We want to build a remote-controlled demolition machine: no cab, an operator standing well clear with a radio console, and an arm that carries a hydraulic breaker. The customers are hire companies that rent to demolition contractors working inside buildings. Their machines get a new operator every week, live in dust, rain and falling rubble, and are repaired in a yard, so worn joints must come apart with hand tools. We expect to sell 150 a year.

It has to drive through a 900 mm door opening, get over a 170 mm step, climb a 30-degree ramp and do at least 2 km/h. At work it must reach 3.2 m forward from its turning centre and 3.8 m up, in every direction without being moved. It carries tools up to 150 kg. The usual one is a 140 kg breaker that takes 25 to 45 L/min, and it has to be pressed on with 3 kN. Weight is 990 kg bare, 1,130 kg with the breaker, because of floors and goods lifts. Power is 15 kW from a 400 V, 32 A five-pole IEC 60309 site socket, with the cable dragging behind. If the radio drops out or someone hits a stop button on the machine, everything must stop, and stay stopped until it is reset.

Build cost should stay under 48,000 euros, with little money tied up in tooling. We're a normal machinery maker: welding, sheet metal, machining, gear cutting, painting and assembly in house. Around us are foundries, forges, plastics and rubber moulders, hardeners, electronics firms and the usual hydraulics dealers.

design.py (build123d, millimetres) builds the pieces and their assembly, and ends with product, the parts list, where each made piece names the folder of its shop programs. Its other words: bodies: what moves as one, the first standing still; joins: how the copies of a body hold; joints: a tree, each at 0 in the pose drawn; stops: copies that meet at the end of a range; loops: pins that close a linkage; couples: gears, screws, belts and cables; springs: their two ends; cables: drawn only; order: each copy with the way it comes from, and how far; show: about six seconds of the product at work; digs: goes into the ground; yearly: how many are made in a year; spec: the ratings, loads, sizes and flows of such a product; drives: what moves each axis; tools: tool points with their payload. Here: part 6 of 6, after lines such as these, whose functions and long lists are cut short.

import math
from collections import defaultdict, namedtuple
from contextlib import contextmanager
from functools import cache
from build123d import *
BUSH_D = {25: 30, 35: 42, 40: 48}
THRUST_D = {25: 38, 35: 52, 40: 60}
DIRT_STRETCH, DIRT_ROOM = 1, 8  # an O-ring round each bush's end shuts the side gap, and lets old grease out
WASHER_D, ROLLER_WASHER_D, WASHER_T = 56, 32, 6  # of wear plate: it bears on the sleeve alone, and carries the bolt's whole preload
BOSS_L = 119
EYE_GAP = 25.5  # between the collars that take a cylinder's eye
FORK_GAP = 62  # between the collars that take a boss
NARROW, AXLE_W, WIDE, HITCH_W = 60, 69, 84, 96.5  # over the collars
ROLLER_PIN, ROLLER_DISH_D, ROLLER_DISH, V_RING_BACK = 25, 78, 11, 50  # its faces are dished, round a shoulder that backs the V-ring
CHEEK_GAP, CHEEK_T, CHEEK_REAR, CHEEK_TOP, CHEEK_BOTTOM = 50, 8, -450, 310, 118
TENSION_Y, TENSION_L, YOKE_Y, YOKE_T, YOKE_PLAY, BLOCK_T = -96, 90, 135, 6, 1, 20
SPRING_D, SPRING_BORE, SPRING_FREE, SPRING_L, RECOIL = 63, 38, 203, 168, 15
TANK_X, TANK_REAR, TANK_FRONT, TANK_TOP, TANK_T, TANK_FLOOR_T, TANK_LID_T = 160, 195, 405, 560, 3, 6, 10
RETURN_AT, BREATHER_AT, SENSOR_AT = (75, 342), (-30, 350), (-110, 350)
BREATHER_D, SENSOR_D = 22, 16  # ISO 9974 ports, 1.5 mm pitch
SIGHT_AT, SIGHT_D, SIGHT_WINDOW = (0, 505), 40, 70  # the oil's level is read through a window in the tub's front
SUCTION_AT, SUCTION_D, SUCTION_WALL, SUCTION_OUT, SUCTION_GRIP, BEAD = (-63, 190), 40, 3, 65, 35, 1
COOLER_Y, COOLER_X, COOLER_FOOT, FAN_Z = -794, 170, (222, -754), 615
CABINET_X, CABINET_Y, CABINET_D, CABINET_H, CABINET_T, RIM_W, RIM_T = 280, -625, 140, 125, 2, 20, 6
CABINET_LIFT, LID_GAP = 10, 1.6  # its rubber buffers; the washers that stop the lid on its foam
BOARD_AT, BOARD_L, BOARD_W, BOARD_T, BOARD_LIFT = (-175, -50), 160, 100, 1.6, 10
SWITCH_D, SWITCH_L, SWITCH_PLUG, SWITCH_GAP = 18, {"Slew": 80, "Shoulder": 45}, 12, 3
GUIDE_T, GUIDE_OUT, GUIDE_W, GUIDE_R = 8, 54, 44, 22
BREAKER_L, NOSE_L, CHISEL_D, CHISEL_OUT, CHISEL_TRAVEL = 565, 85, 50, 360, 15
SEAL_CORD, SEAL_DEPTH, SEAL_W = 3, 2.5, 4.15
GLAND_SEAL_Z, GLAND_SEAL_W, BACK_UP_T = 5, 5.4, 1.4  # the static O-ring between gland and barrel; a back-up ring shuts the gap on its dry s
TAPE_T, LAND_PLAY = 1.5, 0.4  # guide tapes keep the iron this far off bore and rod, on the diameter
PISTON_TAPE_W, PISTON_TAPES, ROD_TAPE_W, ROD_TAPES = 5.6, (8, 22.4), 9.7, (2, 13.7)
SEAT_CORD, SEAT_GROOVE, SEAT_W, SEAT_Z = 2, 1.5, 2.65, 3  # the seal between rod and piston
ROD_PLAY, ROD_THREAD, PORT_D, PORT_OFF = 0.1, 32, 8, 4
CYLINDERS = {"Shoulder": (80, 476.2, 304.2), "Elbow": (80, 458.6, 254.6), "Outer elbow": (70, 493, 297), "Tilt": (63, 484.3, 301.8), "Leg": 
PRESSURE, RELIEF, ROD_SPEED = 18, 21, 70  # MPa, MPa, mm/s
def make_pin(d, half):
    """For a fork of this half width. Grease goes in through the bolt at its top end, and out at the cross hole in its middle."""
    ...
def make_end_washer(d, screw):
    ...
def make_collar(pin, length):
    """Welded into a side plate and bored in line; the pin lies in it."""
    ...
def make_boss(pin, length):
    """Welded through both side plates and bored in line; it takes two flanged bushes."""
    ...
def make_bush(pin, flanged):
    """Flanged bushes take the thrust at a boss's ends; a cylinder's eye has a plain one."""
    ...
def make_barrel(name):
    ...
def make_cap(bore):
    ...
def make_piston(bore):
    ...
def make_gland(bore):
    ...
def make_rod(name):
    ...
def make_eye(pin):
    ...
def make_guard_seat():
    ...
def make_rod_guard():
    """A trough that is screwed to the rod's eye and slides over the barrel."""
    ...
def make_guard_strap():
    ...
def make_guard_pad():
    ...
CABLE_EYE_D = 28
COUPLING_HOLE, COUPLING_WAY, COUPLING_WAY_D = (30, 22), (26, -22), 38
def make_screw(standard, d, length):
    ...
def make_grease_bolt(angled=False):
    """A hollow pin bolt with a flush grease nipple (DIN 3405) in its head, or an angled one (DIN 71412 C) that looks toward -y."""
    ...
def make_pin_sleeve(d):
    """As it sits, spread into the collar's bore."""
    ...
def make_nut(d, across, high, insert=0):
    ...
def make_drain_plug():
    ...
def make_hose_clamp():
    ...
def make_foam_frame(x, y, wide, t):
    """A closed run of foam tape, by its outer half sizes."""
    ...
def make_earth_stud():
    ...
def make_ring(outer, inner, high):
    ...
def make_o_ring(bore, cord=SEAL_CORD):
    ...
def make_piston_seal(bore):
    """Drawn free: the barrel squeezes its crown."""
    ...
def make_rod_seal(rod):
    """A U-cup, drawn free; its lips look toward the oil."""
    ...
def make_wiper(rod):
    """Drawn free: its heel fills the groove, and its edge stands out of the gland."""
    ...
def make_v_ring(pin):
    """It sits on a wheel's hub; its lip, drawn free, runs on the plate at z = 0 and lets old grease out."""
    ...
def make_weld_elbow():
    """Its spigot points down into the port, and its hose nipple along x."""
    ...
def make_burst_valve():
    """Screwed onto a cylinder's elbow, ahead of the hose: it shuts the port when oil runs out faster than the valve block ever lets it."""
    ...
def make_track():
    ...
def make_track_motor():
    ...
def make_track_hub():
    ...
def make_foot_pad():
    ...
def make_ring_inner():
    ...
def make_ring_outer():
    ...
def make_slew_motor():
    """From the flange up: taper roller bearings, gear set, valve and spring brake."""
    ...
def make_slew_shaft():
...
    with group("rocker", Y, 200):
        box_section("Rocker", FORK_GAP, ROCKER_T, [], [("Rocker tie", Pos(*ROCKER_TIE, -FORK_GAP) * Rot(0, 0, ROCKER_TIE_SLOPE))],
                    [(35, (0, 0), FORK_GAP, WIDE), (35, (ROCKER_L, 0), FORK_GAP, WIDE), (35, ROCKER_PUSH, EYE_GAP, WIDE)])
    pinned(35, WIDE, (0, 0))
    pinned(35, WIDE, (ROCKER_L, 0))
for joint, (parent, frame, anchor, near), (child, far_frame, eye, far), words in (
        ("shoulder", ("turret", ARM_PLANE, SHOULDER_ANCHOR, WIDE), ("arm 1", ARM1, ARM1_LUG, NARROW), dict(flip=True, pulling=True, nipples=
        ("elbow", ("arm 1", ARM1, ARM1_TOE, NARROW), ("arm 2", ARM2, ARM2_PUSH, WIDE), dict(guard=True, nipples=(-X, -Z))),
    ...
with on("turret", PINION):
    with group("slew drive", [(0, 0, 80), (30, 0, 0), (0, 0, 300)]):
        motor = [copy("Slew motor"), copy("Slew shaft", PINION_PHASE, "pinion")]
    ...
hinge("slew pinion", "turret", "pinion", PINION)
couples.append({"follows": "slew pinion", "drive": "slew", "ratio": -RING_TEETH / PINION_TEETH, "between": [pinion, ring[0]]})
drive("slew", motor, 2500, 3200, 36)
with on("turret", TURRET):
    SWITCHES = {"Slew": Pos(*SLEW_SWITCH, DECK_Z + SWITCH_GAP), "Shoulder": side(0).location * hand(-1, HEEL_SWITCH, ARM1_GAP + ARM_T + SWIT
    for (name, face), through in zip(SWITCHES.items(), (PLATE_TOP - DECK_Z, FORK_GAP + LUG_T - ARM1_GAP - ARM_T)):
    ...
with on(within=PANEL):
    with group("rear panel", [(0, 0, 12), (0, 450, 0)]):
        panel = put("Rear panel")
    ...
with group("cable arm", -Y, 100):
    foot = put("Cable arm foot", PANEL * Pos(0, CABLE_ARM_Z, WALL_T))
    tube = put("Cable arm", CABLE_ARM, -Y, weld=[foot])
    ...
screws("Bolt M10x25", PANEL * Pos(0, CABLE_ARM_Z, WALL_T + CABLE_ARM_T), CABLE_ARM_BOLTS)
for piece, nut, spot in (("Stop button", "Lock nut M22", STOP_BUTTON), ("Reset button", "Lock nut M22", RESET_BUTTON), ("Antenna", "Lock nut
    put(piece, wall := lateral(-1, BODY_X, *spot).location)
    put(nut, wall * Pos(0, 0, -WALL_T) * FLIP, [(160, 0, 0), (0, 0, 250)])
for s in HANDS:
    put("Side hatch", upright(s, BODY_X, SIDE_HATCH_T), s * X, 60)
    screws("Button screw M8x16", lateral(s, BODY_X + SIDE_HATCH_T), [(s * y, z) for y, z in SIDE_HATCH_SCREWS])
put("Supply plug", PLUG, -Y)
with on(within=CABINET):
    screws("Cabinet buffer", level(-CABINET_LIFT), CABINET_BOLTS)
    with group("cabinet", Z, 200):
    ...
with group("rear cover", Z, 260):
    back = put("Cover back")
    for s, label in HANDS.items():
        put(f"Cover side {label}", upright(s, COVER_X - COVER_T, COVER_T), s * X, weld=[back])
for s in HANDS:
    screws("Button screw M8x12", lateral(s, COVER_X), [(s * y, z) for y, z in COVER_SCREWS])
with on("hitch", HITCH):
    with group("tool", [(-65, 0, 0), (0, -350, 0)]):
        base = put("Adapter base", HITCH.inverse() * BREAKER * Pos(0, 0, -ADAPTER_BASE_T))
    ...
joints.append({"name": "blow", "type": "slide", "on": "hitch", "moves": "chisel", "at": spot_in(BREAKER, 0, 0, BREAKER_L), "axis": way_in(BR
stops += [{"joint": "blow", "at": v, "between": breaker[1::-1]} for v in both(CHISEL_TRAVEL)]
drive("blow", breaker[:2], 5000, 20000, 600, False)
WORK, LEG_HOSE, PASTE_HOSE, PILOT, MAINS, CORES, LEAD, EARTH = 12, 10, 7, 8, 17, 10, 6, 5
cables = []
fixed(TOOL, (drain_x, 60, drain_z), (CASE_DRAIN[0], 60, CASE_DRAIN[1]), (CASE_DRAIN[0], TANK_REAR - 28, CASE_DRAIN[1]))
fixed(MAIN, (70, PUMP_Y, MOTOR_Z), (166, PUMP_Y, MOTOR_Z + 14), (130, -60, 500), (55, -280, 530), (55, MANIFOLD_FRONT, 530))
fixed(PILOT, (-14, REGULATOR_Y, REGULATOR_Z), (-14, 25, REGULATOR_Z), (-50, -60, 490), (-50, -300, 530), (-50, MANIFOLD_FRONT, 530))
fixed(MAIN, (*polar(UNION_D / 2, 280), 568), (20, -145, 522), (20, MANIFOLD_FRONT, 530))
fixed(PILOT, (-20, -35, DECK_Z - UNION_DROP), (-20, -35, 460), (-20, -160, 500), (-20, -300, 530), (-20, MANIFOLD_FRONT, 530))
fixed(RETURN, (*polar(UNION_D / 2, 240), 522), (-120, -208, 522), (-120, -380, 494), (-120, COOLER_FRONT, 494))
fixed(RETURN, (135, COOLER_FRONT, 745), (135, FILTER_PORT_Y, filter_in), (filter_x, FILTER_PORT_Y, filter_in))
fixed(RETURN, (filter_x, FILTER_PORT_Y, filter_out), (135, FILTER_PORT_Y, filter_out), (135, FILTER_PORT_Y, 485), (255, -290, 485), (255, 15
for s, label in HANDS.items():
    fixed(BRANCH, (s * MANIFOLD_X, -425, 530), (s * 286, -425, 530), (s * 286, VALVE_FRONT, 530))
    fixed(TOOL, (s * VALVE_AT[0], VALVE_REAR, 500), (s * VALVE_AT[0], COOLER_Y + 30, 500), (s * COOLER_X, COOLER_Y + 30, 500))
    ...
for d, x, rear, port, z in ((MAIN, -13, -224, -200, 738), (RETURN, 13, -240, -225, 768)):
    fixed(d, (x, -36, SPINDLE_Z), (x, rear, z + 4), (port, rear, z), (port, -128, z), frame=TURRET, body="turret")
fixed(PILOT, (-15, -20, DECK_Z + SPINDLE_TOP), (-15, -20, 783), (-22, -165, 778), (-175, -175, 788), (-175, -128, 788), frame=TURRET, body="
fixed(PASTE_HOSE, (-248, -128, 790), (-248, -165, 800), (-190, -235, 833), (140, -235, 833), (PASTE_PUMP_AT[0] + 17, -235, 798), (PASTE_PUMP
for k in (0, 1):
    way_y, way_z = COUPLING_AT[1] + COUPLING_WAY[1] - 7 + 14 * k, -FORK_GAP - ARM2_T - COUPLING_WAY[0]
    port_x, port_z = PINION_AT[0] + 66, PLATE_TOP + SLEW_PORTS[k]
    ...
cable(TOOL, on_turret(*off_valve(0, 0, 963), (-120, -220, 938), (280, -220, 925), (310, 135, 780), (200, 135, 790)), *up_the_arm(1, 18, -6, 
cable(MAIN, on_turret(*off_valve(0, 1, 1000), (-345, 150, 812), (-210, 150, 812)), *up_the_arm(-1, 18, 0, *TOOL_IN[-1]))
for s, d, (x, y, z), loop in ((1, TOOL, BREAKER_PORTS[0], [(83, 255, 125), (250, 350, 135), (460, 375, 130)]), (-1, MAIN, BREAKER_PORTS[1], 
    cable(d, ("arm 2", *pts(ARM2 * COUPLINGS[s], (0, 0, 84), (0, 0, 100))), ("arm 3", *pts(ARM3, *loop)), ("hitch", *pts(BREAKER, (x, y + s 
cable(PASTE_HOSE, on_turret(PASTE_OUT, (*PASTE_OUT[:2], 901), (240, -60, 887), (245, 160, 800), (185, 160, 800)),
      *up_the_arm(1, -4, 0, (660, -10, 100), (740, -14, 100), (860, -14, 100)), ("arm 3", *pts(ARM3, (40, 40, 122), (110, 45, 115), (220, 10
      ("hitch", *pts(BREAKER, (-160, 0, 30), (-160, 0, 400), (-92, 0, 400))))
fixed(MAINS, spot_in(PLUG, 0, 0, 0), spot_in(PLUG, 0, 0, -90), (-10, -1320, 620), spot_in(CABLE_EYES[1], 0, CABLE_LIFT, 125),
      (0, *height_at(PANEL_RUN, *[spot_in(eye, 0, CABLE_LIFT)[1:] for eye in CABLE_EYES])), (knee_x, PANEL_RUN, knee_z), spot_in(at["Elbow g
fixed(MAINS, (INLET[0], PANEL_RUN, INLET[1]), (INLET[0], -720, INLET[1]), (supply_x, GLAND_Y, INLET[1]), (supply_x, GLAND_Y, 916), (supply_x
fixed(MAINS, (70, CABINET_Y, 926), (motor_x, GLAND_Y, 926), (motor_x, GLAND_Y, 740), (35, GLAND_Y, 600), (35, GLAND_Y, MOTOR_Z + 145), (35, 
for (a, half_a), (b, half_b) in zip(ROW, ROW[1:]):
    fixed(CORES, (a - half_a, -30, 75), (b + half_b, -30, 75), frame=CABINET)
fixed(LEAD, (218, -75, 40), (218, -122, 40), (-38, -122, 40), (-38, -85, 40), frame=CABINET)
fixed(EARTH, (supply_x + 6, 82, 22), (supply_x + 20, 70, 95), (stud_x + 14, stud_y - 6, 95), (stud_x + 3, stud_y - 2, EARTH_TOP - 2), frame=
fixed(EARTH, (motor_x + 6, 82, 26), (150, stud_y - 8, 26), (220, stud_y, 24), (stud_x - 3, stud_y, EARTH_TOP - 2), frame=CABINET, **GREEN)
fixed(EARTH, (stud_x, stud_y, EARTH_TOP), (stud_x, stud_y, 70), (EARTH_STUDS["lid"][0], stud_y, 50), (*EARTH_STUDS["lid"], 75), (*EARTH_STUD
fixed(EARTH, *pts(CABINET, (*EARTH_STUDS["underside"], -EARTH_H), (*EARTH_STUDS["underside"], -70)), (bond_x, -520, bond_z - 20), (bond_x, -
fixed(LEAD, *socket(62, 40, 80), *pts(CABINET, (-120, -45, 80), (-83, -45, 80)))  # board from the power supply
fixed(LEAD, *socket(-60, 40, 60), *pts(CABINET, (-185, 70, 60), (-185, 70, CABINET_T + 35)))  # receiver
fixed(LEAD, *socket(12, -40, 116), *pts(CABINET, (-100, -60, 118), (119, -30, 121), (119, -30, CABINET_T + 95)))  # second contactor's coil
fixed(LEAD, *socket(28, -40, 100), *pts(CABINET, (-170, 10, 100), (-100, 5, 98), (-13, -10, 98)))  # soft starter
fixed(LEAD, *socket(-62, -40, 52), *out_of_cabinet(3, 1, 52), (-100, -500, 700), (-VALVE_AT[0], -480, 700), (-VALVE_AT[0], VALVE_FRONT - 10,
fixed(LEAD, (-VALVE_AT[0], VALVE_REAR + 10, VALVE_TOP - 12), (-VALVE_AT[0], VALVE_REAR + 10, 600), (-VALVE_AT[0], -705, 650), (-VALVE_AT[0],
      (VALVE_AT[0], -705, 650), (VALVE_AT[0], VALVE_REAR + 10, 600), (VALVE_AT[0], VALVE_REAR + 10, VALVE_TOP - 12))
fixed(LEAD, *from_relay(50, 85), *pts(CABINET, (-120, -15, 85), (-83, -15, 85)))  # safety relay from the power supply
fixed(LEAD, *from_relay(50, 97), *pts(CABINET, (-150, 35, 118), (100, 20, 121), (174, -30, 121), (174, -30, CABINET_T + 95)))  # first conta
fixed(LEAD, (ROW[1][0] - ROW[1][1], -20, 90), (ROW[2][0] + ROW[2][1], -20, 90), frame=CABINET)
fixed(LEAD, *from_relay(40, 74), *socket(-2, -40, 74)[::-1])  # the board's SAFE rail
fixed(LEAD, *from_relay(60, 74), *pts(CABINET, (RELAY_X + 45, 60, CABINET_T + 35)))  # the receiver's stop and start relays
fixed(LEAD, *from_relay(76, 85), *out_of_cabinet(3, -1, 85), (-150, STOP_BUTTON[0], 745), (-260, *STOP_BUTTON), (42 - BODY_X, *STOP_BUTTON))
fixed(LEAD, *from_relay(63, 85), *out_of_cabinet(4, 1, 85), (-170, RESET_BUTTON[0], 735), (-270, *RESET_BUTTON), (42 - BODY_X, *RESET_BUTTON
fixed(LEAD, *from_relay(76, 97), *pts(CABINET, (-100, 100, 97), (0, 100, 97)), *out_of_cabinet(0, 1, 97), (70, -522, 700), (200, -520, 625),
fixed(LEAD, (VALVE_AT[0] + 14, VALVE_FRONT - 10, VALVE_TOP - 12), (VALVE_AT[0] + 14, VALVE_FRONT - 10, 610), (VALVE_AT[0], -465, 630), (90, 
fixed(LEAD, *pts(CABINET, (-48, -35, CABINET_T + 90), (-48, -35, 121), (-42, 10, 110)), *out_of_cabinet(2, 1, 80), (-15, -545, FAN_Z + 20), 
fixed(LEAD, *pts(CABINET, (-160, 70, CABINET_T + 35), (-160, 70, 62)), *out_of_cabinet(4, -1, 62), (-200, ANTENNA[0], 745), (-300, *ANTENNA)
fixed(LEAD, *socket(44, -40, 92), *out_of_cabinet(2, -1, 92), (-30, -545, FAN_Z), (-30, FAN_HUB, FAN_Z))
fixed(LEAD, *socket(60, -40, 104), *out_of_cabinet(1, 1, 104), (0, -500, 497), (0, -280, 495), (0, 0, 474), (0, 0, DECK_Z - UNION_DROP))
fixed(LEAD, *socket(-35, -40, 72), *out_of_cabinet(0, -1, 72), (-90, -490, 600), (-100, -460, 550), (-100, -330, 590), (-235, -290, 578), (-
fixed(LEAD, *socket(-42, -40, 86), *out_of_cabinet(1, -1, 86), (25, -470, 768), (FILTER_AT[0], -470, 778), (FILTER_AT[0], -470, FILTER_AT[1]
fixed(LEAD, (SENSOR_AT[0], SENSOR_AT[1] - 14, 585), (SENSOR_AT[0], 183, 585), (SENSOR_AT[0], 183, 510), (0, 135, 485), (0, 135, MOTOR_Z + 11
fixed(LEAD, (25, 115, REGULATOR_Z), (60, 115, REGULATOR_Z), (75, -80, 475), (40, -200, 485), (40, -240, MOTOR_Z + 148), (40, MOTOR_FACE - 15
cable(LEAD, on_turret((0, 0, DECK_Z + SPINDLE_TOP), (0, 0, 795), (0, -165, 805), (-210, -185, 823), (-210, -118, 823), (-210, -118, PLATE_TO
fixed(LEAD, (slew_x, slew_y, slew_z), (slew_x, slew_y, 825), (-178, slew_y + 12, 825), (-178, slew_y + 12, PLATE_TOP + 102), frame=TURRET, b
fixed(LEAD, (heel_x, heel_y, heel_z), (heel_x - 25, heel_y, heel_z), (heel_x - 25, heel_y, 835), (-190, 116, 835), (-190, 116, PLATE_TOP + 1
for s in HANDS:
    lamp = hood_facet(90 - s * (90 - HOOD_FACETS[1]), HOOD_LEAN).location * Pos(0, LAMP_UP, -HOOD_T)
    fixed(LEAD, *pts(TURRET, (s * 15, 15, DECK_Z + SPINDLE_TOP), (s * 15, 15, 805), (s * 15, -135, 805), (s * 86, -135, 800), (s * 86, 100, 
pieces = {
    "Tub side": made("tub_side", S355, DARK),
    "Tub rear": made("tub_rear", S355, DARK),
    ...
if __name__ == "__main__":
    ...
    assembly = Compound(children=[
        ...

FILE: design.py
        *[place * make_bush(35, True) for place in at["Flanged bush 35"]],  # Flanged bush 35
        *[place * make_eye(35) for place in at["Eye 35"]],  # Eye 35
        *[place * make_boss(40, BOSS_L) for place in at["Boss 40"]],  # Boss 40
        *[place * make_collar(40, WIDE - FORK_GAP) for place in at["Collar 40x22"]],  # Collar 40x22
        *[place * make_collar(40, NARROW - EYE_GAP) for place in at["Collar 40x34,5"]],  # Collar 40x34,5
        *[place * make_collar(40, WIDE - EYE_GAP) for place in at["Collar 40x58,5"]],  # Collar 40x58,5
        *[place * make_pin(40, NARROW) for place in at["Pin 40x121"]],  # Pin 40x121
        *[place * make_pin(40, WIDE) for place in at["Pin 40x169"]],  # Pin 40x169
        *[place * make_pin(40, HITCH_W) for place in at["Pin 40x194"]],  # Pin 40x194
        *[place * make_bush(40, False) for place in at["Bush 40"]],  # Bush 40
        *[place * make_bush(40, True) for place in at["Flanged bush 40"]],  # Flanged bush 40
        *[place * make_eye(40) for place in at["Eye 40"]],  # Eye 40
        *[place * make_boss(35, BOSS_L) for place in at["Dark boss 35"]],  # Dark boss 35
        *[place * make_collar(ROLLER_PIN, AXLE_W - CHEEK_GAP) for place in at["Dark collar 25x19"]],  # Dark collar 25x19
        *[place * make_collar(35, NARROW - EYE_GAP) for place in at["Dark collar 35x34,5"]],  # Dark collar 35x34,5
        *[place * make_collar(40, WIDE - FORK_GAP) for place in at["Dark collar 40x22"]],  # Dark collar 40x22
        *[place * make_collar(40, NARROW - EYE_GAP) for place in at["Dark collar 40x34,5"]],  # Dark collar 40x34,5
        *[place * make_collar(40, WIDE - EYE_GAP) for place in at["Dark collar 40x58,5"]],  # Dark collar 40x58,5
        *[place * make_end_washer(WASHER_D, 12) for place in at["Pin washer"]],  # Pin washer
        *[place * make_end_washer(ROLLER_WASHER_D, 12) for place in at["Roller washer"]],  # Roller washer
        *[place * make_barrel("Shoulder") for place in at["Shoulder barrel"]],  # Shoulder barrel
        *[place * make_rod("Shoulder") for place in at["Shoulder rod"]],  # Shoulder rod
        *[place * make_barrel("Elbow") for place in at["Elbow barrel"]],  # Elbow barrel
        *[place * make_rod("Elbow") for place in at["Elbow rod"]],  # Elbow rod
        *[place * make_barrel("Outer elbow") for place in at["Outer elbow barrel"]],  # Outer elbow barrel
        *[place * make_rod("Outer elbow") for place in at["Outer elbow rod"]],  # Outer elbow rod
        *[place * make_barrel("Tilt") for place in at["Tilt barrel"]],  # Tilt barrel
        *[place * make_rod("Tilt") for place in at["Tilt rod"]],  # Tilt rod
        *[place * make_barrel("Leg") for place in at["Leg barrel"]],  # Leg barrel
        *[place * make_rod("Leg") for place in at["Leg rod"]],  # Leg rod
        *[place * make_cap(63) for place in at["Cap 63"]],  # Cap 63
        *[place * make_gland(63) for place in at["Gland 63"]],  # Gland 63
        *[place * make_piston(63) for place in at["Piston 63"]],  # Piston 63
        *[place * make_cap(70) for place in at["Cap 70"]],  # Cap 70
        *[place * make_gland(70) for place in at["Gland 70"]],  # Gland 70
        *[place * make_piston(70) for place in at["Piston 70"]],  # Piston 70
        *[place * make_cap(80) for place in at["Cap 80"]],  # Cap 80
        *[place * make_gland(80) for place in at["Gland 80"]],  # Gland 80
        *[place * make_piston(80) for place in at["Piston 80"]],  # Piston 80
        *[place * make_guard_seat() for place in at["Guard seat"]],  # Guard seat
        *[place * make_rod_guard() for place in at["Rod guard"]],  # Rod guard
        *[place * make_guard_strap() for place in at["Guard strap"]],  # Guard strap
        *[place * make_guard_pad() for place in at["Guard pad"]],  # Guard pad
        *[place * make_track() for place in at["Rubber track"]],  # Rubber track
        *[place * make_ring(SPRING_D, SPRING_BORE, SPRING_L) for place in at["Recoil spring"]],  # Recoil spring
        *[place * make_v_ring(35) for place in at["V-ring"]],  # V-ring
        *[place * make_v_ring(ROLLER_PIN) for place in at["Roller V-ring"]],  # Roller V-ring
        *[place * make_o_ring(THRUST_D[35] - DIRT_STRETCH) for place in at["Boss seal 35"]],  # Boss seal 35
        *[place * make_o_ring(BUSH_D[35] - DIRT_STRETCH) for place in at["Eye seal 35"]],  # Eye seal 35
        *[place * make_o_ring(THRUST_D[40] - DIRT_STRETCH) for place in at["Boss seal 40"]],  # Boss seal 40
        *[place * make_o_ring(BUSH_D[40] - DIRT_STRETCH) for place in at["Eye seal 40"]],  # Eye seal 40
        *[place * make_track_motor() for place in at["Track motor"]],  # Track motor
        *[place * make_track_hub() for place in at["Track hub"]],  # Track hub
        *[place * make_foot_pad() for place in at["Foot pad"]],  # Foot pad
        *[place * make_ring_inner() for place in at["Slew ring inner"]],  # Slew ring inner
        *[place * make_ring_outer() for place in at["Slew ring outer"]],  # Slew ring outer
        *[place * make_slew_motor() for place in at["Slew motor"]],  # Slew motor
        *[place * make_slew_shaft() for place in at["Slew shaft"]],  # Slew shaft
        *[place * make_union_housing() for place in at["Union housing"]],  # Union housing
        *[place * make_union_spindle() for place in at["Union spindle"]],  # Union spindle
        *[place * make_valve_block(3, False) for place in at["Drive valve"]],  # Drive valve
        *[place * make_valve_block(6, True) for place in at["Arm valve"]],  # Arm valve
        *[place * make_manifold() for place in at["Manifold"]],  # Manifold
        *[place * make_paste_pump() for place in at["Paste pump"]],  # Paste pump
        *[place * make_motor() for place in at["Motor"]],  # Motor
        *[place * make_rotor() for place in at["Motor rotor"]],  # Motor rotor
        *[place * make_coupling() for place in at["Jaw coupling"]],  # Jaw coupling
        *[place * make_bell_housing() for place in at["Bell housing"]],  # Bell housing
        *[place * make_pump() for place in at["Pump"]],  # Pump
        *[place * make_pump_shaft() for place in at["Pump shaft"]],  # Pump shaft
        *[place * make_buffer() for place in at["Motor buffer"]],  # Motor buffer
        *[place * make_return_filter() for place in at["Return filter"]],  # Return filter
        *[place * make_return_pipe() for place in at["Return pipe"]],  # Return pipe
        *[place * make_sight_glass() for place in at["Sight glass"]],  # Sight glass
        *[place * make_tank_fitting(BREATHER_D, 46, 44, 14) for place in at["Breather"]],  # Breather
        *[place * make_tank_fitting(SENSOR_D, 28, 34, 150) for place in at["Oil sensor"]],  # Oil sensor
        *[place * make_cooler() for place in at["Oil cooler"]],  # Oil cooler
        *[place * make_fan() for place in at["Cooler fan"]],  # Cooler fan
        *[place * make_switchgear("Isolator") for place in at["Isolator"]],  # Isolator
        *[place * make_switchgear("Contactor") for place in at["Contactor"]],  # Contactor
        *[place * make_switchgear("Soft starter") for place in at["Soft starter"]],  # Soft starter
        *[place * make_switchgear("Power supply") for place in at["Power supply"]],  # Power supply
        *[place * make_switchgear("Receiver") for place in at["Receiver"]],  # Receiver
        *[place * make_switchgear("Safety relay") for place in at["Safety relay"]],  # Safety relay
        *[place * make_cable_gland(20, LEAD, 2) for place in at["Cable gland M20"]],  # Cable gland M20
        *[place * make_cable_gland(32, MAINS, 1) for place in at["Cable gland M32"]],  # Cable gland M32
        *[place * make_elbow_gland() for place in at["Elbow gland"]],  # Elbow gland
        *[place * make_cable_clamp() for place in at["Cable clamp"]],  # Cable clamp
        *[place * make_nut(SWITCH_D, 24, 4) for place in at["Lock nut M18"]],  # Lock nut M18
        *[place * make_nut(20, 24, 6) for place in at["Lock nut M20"]],  # Lock nut M20
        *[place * make_nut(22, 30, 6) for place in at["Lock nut M22"]],  # Lock nut M22
        *[place * make_nut(32, 36, 6) for place in at["Lock nut M32"]],  # Lock nut M32
        *[place * make_button(True) for place in at["Stop button"]],  # Stop button
        *[place * make_button(False) for place in at["Reset button"]],  # Reset button
        *[place * make_supply_plug() for place in at["Supply plug"]],  # Supply plug
        *[place * make_lamp() for place in at["Work lamp"]],  # Work lamp
        *[place * make_tool_coupling() for place in at["Tool coupling"]],  # Tool coupling
        *[place * make_breaker() for place in at["Breaker"]],  # Breaker
        *[place * make_breaker_nose() for place in at["Breaker nose"]],  # Breaker nose
        *[place * make_chisel() for place in at["Chisel"]],  # Chisel
        *[place * make_weld_elbow() for place in at["Weld elbow"]],  # Weld elbow
        *[place * make_drain_nipple() for place in at["Drain nipple"]],  # Drain nipple
        *[place * make_burst_valve() for place in at["Burst valve"]],  # Burst valve
        *[place * make_o_ring(63 - 2 * SEAL_DEPTH) for place in at["Bore seal 63"]],  # Bore seal 63
        *[place * make_o_ring(70 - 2 * SEAL_DEPTH) for place in at["Bore seal 70"]],  # Bore seal 70
        *[place * make_o_ring(80 - 2 * SEAL_DEPTH) for place in at["Bore seal 80"]],  # Bore seal 80
        *[place * make_ring(63, 63 - 2 * SEAL_DEPTH, BACK_UP_T) for place in at["Back-up ring 63"]],  # Back-up ring 63
        *[place * make_ring(70, 70 - 2 * SEAL_DEPTH, BACK_UP_T) for place in at["Back-up ring 70"]],  # Back-up ring 70
        *[place * make_ring(80, 80 - 2 * SEAL_DEPTH, BACK_UP_T) for place in at["Back-up ring 80"]],  # Back-up ring 80
        *[place * make_piston_seal(63) for place in at["Piston seal 63"]],  # Piston seal 63
        *[place * make_ring(63 - ROD_PLAY, 63 - 2 * TAPE_T, PISTON_TAPE_W - 0.1) for place in at["Piston guide 63"]],  # Piston guide 63
        *[place * make_piston_seal(70) for place in at["Piston seal 70"]],  # Piston seal 70
        *[place * make_ring(70 - ROD_PLAY, 70 - 2 * TAPE_T, PISTON_TAPE_W - 0.1) for place in at["Piston guide 70"]],  # Piston guide 70
        *[place * make_piston_seal(80) for place in at["Piston seal 80"]],  # Piston seal 80
        *[place * make_ring(80 - ROD_PLAY, 80 - 2 * TAPE_T, PISTON_TAPE_W - 0.1) for place in at["Piston guide 80"]],  # Piston guide 80
        *[place * make_o_ring(35 - 2 * SEAT_GROOVE, SEAT_CORD) for place in at["Seat seal 35"]],  # Seat seal 35
        *[place * make_rod_seal(35) for place in at["Rod seal 35"]],  # Rod seal 35
        *[place * make_ring(35 + 2 * TAPE_T, 35, ROD_TAPE_W - 0.2) for place in at["Rod guide 35"]],  # Rod guide 35
        *[place * make_wiper(35) for place in at["Wiper 35"]],  # Wiper 35
        *[place * make_o_ring(40 - 2 * SEAT_GROOVE, SEAT_CORD) for place in at["Seat seal 40"]],  # Seat seal 40
        *[place * make_rod_seal(40) for place in at["Rod seal 40"]],  # Rod seal 40
        *[place * make_ring(40 + 2 * TAPE_T, 40, ROD_TAPE_W - 0.2) for place in at["Rod guide 40"]],  # Rod guide 40
        *[place * make_wiper(40) for place in at["Wiper 40"]],  # Wiper 40
        *[place * make_ring(4.2, 3, BOARD_LIFT) for place in at["Stand-off"]],  # Stand-off
        *[place * make_screw("ISO4017", 16, TENSION_L) for place in at["Tension screw"]],  # Tension screw
        *[place * make_nut(4, 7, 3.2, 1.8) for place in at["Stop nut M4"]],  # Stop nut M4
        *[place * make_nut(5, 8, 4.7, 1.5) for place in at["Stop nut M5"]],  # Stop nut M5
        *[place * make_nut(6, 10, 5.2, 1.8) for place in at["Stop nut M6"]],  # Stop nut M6
        *[place * make_nut(10, 16, 8.4, 3) for place in at["Stop nut M10"]],  # Stop nut M10
        *[place * make_nut(8, 14, 6.5) for place in at["Weld nut M8"]],  # Weld nut M8
        *[place * make_nut(10, 17, 8) for place in at["Weld nut M10"]],  # Weld nut M10
        *[place * make_ring(SIGHT_D + 12, SIGHT_D, 8) for place in at["Weld nut M40"]],  # Weld nut M40
        *[place * make_grease_bolt() for place in at["Grease bolt"]],  # Grease bolt
        *[place * make_grease_bolt(True) for place in at["Angled grease bolt"]],  # Angled grease bolt
        *[place * make_pin_sleeve(ROLLER_PIN) for place in at["Pin sleeve 25"]],  # Pin sleeve 25
        *[place * make_pin_sleeve(35) for place in at["Pin sleeve 35"]],  # Pin sleeve 35
        *[place * make_pin_sleeve(40) for place in at["Pin sleeve 40"]],  # Pin sleeve 40
        *[place * make_drain_plug() for place in at["Drain plug"]],  # Drain plug
        *[place * make_suction_hose() for place in at["Suction hose"]],  # Suction hose
        *[place * make_hose_clamp() for place in at["Hose clamp"]],  # Hose clamp
        *[place * make_foam_frame(COOLER_X, 148, 20, 10) for place in at["Cooler seal"]],  # Cooler seal
        *[place * make_foam_frame(CABINET_X + 6.5, CABINET_D + 6.5, 8, 2.4) for place in at["Cabinet seal"]],  # Cabinet seal
        *[place * make_cabinet_buffer() for place in at["Cabinet buffer"]],  # Cabinet buffer
        *[place * make_earth_stud() for place in at["Earth stud"]],  # Earth stud
        *[place * make_isolator_handle() for place in at["Isolator handle"]],  # Isolator handle
        *[place * make_antenna() for place in at["Antenna"]],  # Antenna
        *[place * make_switch(SWITCH_L["Slew"]) for place in at["Slew switch"]],  # Slew switch
        *[place * make_switch(SWITCH_L["Shoulder"]) for place in at["Shoulder switch"]],  # Shoulder switch
        *[place * make_ring(12, 6.4, LID_GAP) for place in at["Washer M6"]],  # Washer M6
        *[place * make_ring(16, 8.4, 1.6) for place in at["Washer M8"]],  # Washer M8
        *[place * make_ring(20, 10.5, 2) for place in at["Washer M10"]],  # Washer M10
        *[place * make_grommet(CABLE_EYE_D, 6, 19) for place in at["Cable grommet"]],  # Cable grommet
        *[place * make_grommet(COUPLING_WAY_D, GUIDE_T, 30) for place in at["Hose grommet"]],  # Hose grommet
        *[place * make_guide_liner() for place in at["Guide liner"]],  # Guide liner
        *[place * make_tube_plug() for place in at["Tube plug"]],  # Tube plug

        *[place * make_nut(16, 24, 14.8) for place in at["Lock nut M16"]],  # Lock nut M16
        *[place * make_screw("ISO4017", 8, 16) for place in at["Bolt M8x16"]],  # Bolt M8x16
        *[place * make_screw("ISO4017", 10, 16) for place in at["Bolt M10x16"]],  # Bolt M10x16
        *[place * make_screw("ISO4017", 10, 20) for place in at["Bolt M10x20"]],  # Bolt M10x20
        *[place * make_screw("ISO4017", 10, 25) for place in at["Bolt M10x25"]],  # Bolt M10x25
        *[place * make_screw("ISO4017", 10, 30) for place in at["Bolt M10x30"]],  # Bolt M10x30
        *[place * make_screw("ISO4017", 12, 12) for place in at["Bolt M12x12"]],  # Bolt M12x12
        *[place * make_screw("ISO4017", 12, 20) for place in at["Bolt M12x20"]],  # Bolt M12x20
        *[place * make_screw("ISO4017", 12, 25) for place in at["Bolt M12x25"]],  # Bolt M12x25
        *[place * make_screw("ISO4017", 12, 30) for place in at["Bolt M12x30"]],  # Bolt M12x30
        *[place * make_screw("ISO4017", 12, 35) for place in at["Bolt M12x35"]],  # Bolt M12x35
        *[place * make_screw("ISO4017", 12, 50) for place in at["Bolt M12x50"]],  # Bolt M12x50
        *[place * make_screw("ISO7380", 5, 12) for place in at["Button screw M5x12"]],  # Button screw M5x12
        *[place * make_screw("ISO7380", 5, 16) for place in at["Button screw M5x16"]],  # Button screw M5x16
        *[place * make_screw("ISO7380", 5, 20) for place in at["Button screw M5x20"]],  # Button screw M5x20
        *[place * make_screw("ISO7380", 5, 25) for place in at["Button screw M5x25"]],  # Button screw M5x25
        *[place * make_screw("ISO7380", 6, 10) for place in at["Button screw M6x10"]],  # Button screw M6x10
        *[place * make_screw("ISO7380", 8, 12) for place in at["Button screw M8x12"]],  # Button screw M8x12
        *[place * make_screw("ISO7380", 8, 16) for place in at["Button screw M8x16"]],  # Button screw M8x16
        *[place * make_screw("ISO7380", 8, 20) for place in at["Button screw M8x20"]],  # Button screw M8x20
        *[place * make_screw("ISO7380", 10, 20) for place in at["Button screw M10x20"]],  # Button screw M10x20
        *[place * make_screw("ISO7380", 10, 25) for place in at["Button screw M10x25"]],  # Button screw M10x25
        *[place * make_screw("ISO7045", 3, 6) for place in at["Pan screw M3x6"]],  # Pan screw M3x6
        *[place * make_screw("ISO4762", 4, 12) for place in at["Screw M4x12"]],  # Screw M4x12
        *[place * make_screw("ISO4762", 8, 20) for place in at["Screw M8x20"]],  # Screw M8x20
        *[place * make_screw("ISO4762", 8, 35) for place in at["Screw M8x35"]],  # Screw M8x35
        *[place * make_screw("ISO4762", 8, 55) for place in at["Screw M8x55"]],  # Screw M8x55
        *[place * make_screw("ISO4762", 10, 35) for place in at["Screw M10x35"]],  # Screw M10x35
        *[place * make_screw("ISO4762", 12, 35) for place in at["Screw M12x35"]],  # Screw M12x35
        *[place * make_screw("ISO4762", 12, 40) for place in at["Screw M12x40"]],  # Screw M12x40
        *[place * make_screw("ISO4762", 12, 45) for place in at["Screw M12x45"]],  # Screw M12x45
        *[place * make_screw("ISO4762", 12, 50) for place in at["Screw M12x50"]],  # Screw M12x50
        *[place * make_screw("ISO4762", 16, 40) for place in at["Screw M16x40"]],  # Screw M16x40
    ])

product = {
    "name": "Remote-controlled demolition robot",
    "yearly": 150,
    "pieces": pieces,
    "bodies": dict(bodies),
    "joins": joins,
    "joints": joints,
    "loops": loops,
    "stops": stops,
    "couples": couples,
    "springs": springs,
    "drives": drives,
    "tools": [{"on": "Breaker-1", "at": spot_in(BREAKER, 0, 0, CHISEL_TIP), "payload_kg": 10}],
    "digs": ["Chisel-1"],
    "cables": cables,
    "order": order,
    "show": [{"move": {"slew": -12, "shoulder": -15, "elbow": 6, "outer elbow": 14, "tilt": -30}, "seconds": 1.3},
             *[{"move": {"blow": way * CHISEL_TRAVEL}, "seconds": 0.12} for way in (1, -1) * 3],
             {"move": {"slew": 50, "shoulder": 22, "elbow": 10, "outer elbow": 58, "tilt": 5}, "seconds": 1.8},
             *[{"move": {"blow": way * CHISEL_TRAVEL}, "seconds": 0.12} for way in (1, -1) * 3],
             {"move": {"slew": 0, "shoulder": 0, "elbow": 0, "outer elbow": 0, "tilt": 0, "blow": 0}, "seconds": 1.5}],
    "spec": {"grams": 1130000, "volts": 400, "watts": 15000,  # 990 kg and the 140 kg breaker
             "flows": [{"of": "hydraulic oil", "bar": 0.3, "in": [*RETURN_AT, TANK_TOP - 200], "out": [SUCTION_AT[0], TANK_REAR - SUCTION_OUT + 3, SUCTION_AT[1]], "bore": 32}],  # through the tank, from the return pipe to the pump
             "loads": [{"in": f"{name} barrel-{k + 1}", "bar": 10 * RELIEF} for name in CYLINDERS for k in range(len(at[f"{name} barrel"]))]
             + [{"on": "Chisel-1", "newtons": 3000, "way": way_in(BREAKER, -Z), "at": spot_in(BREAKER, 0, 0, CHISEL_TIP)}]},  # the breaker's feed force
}
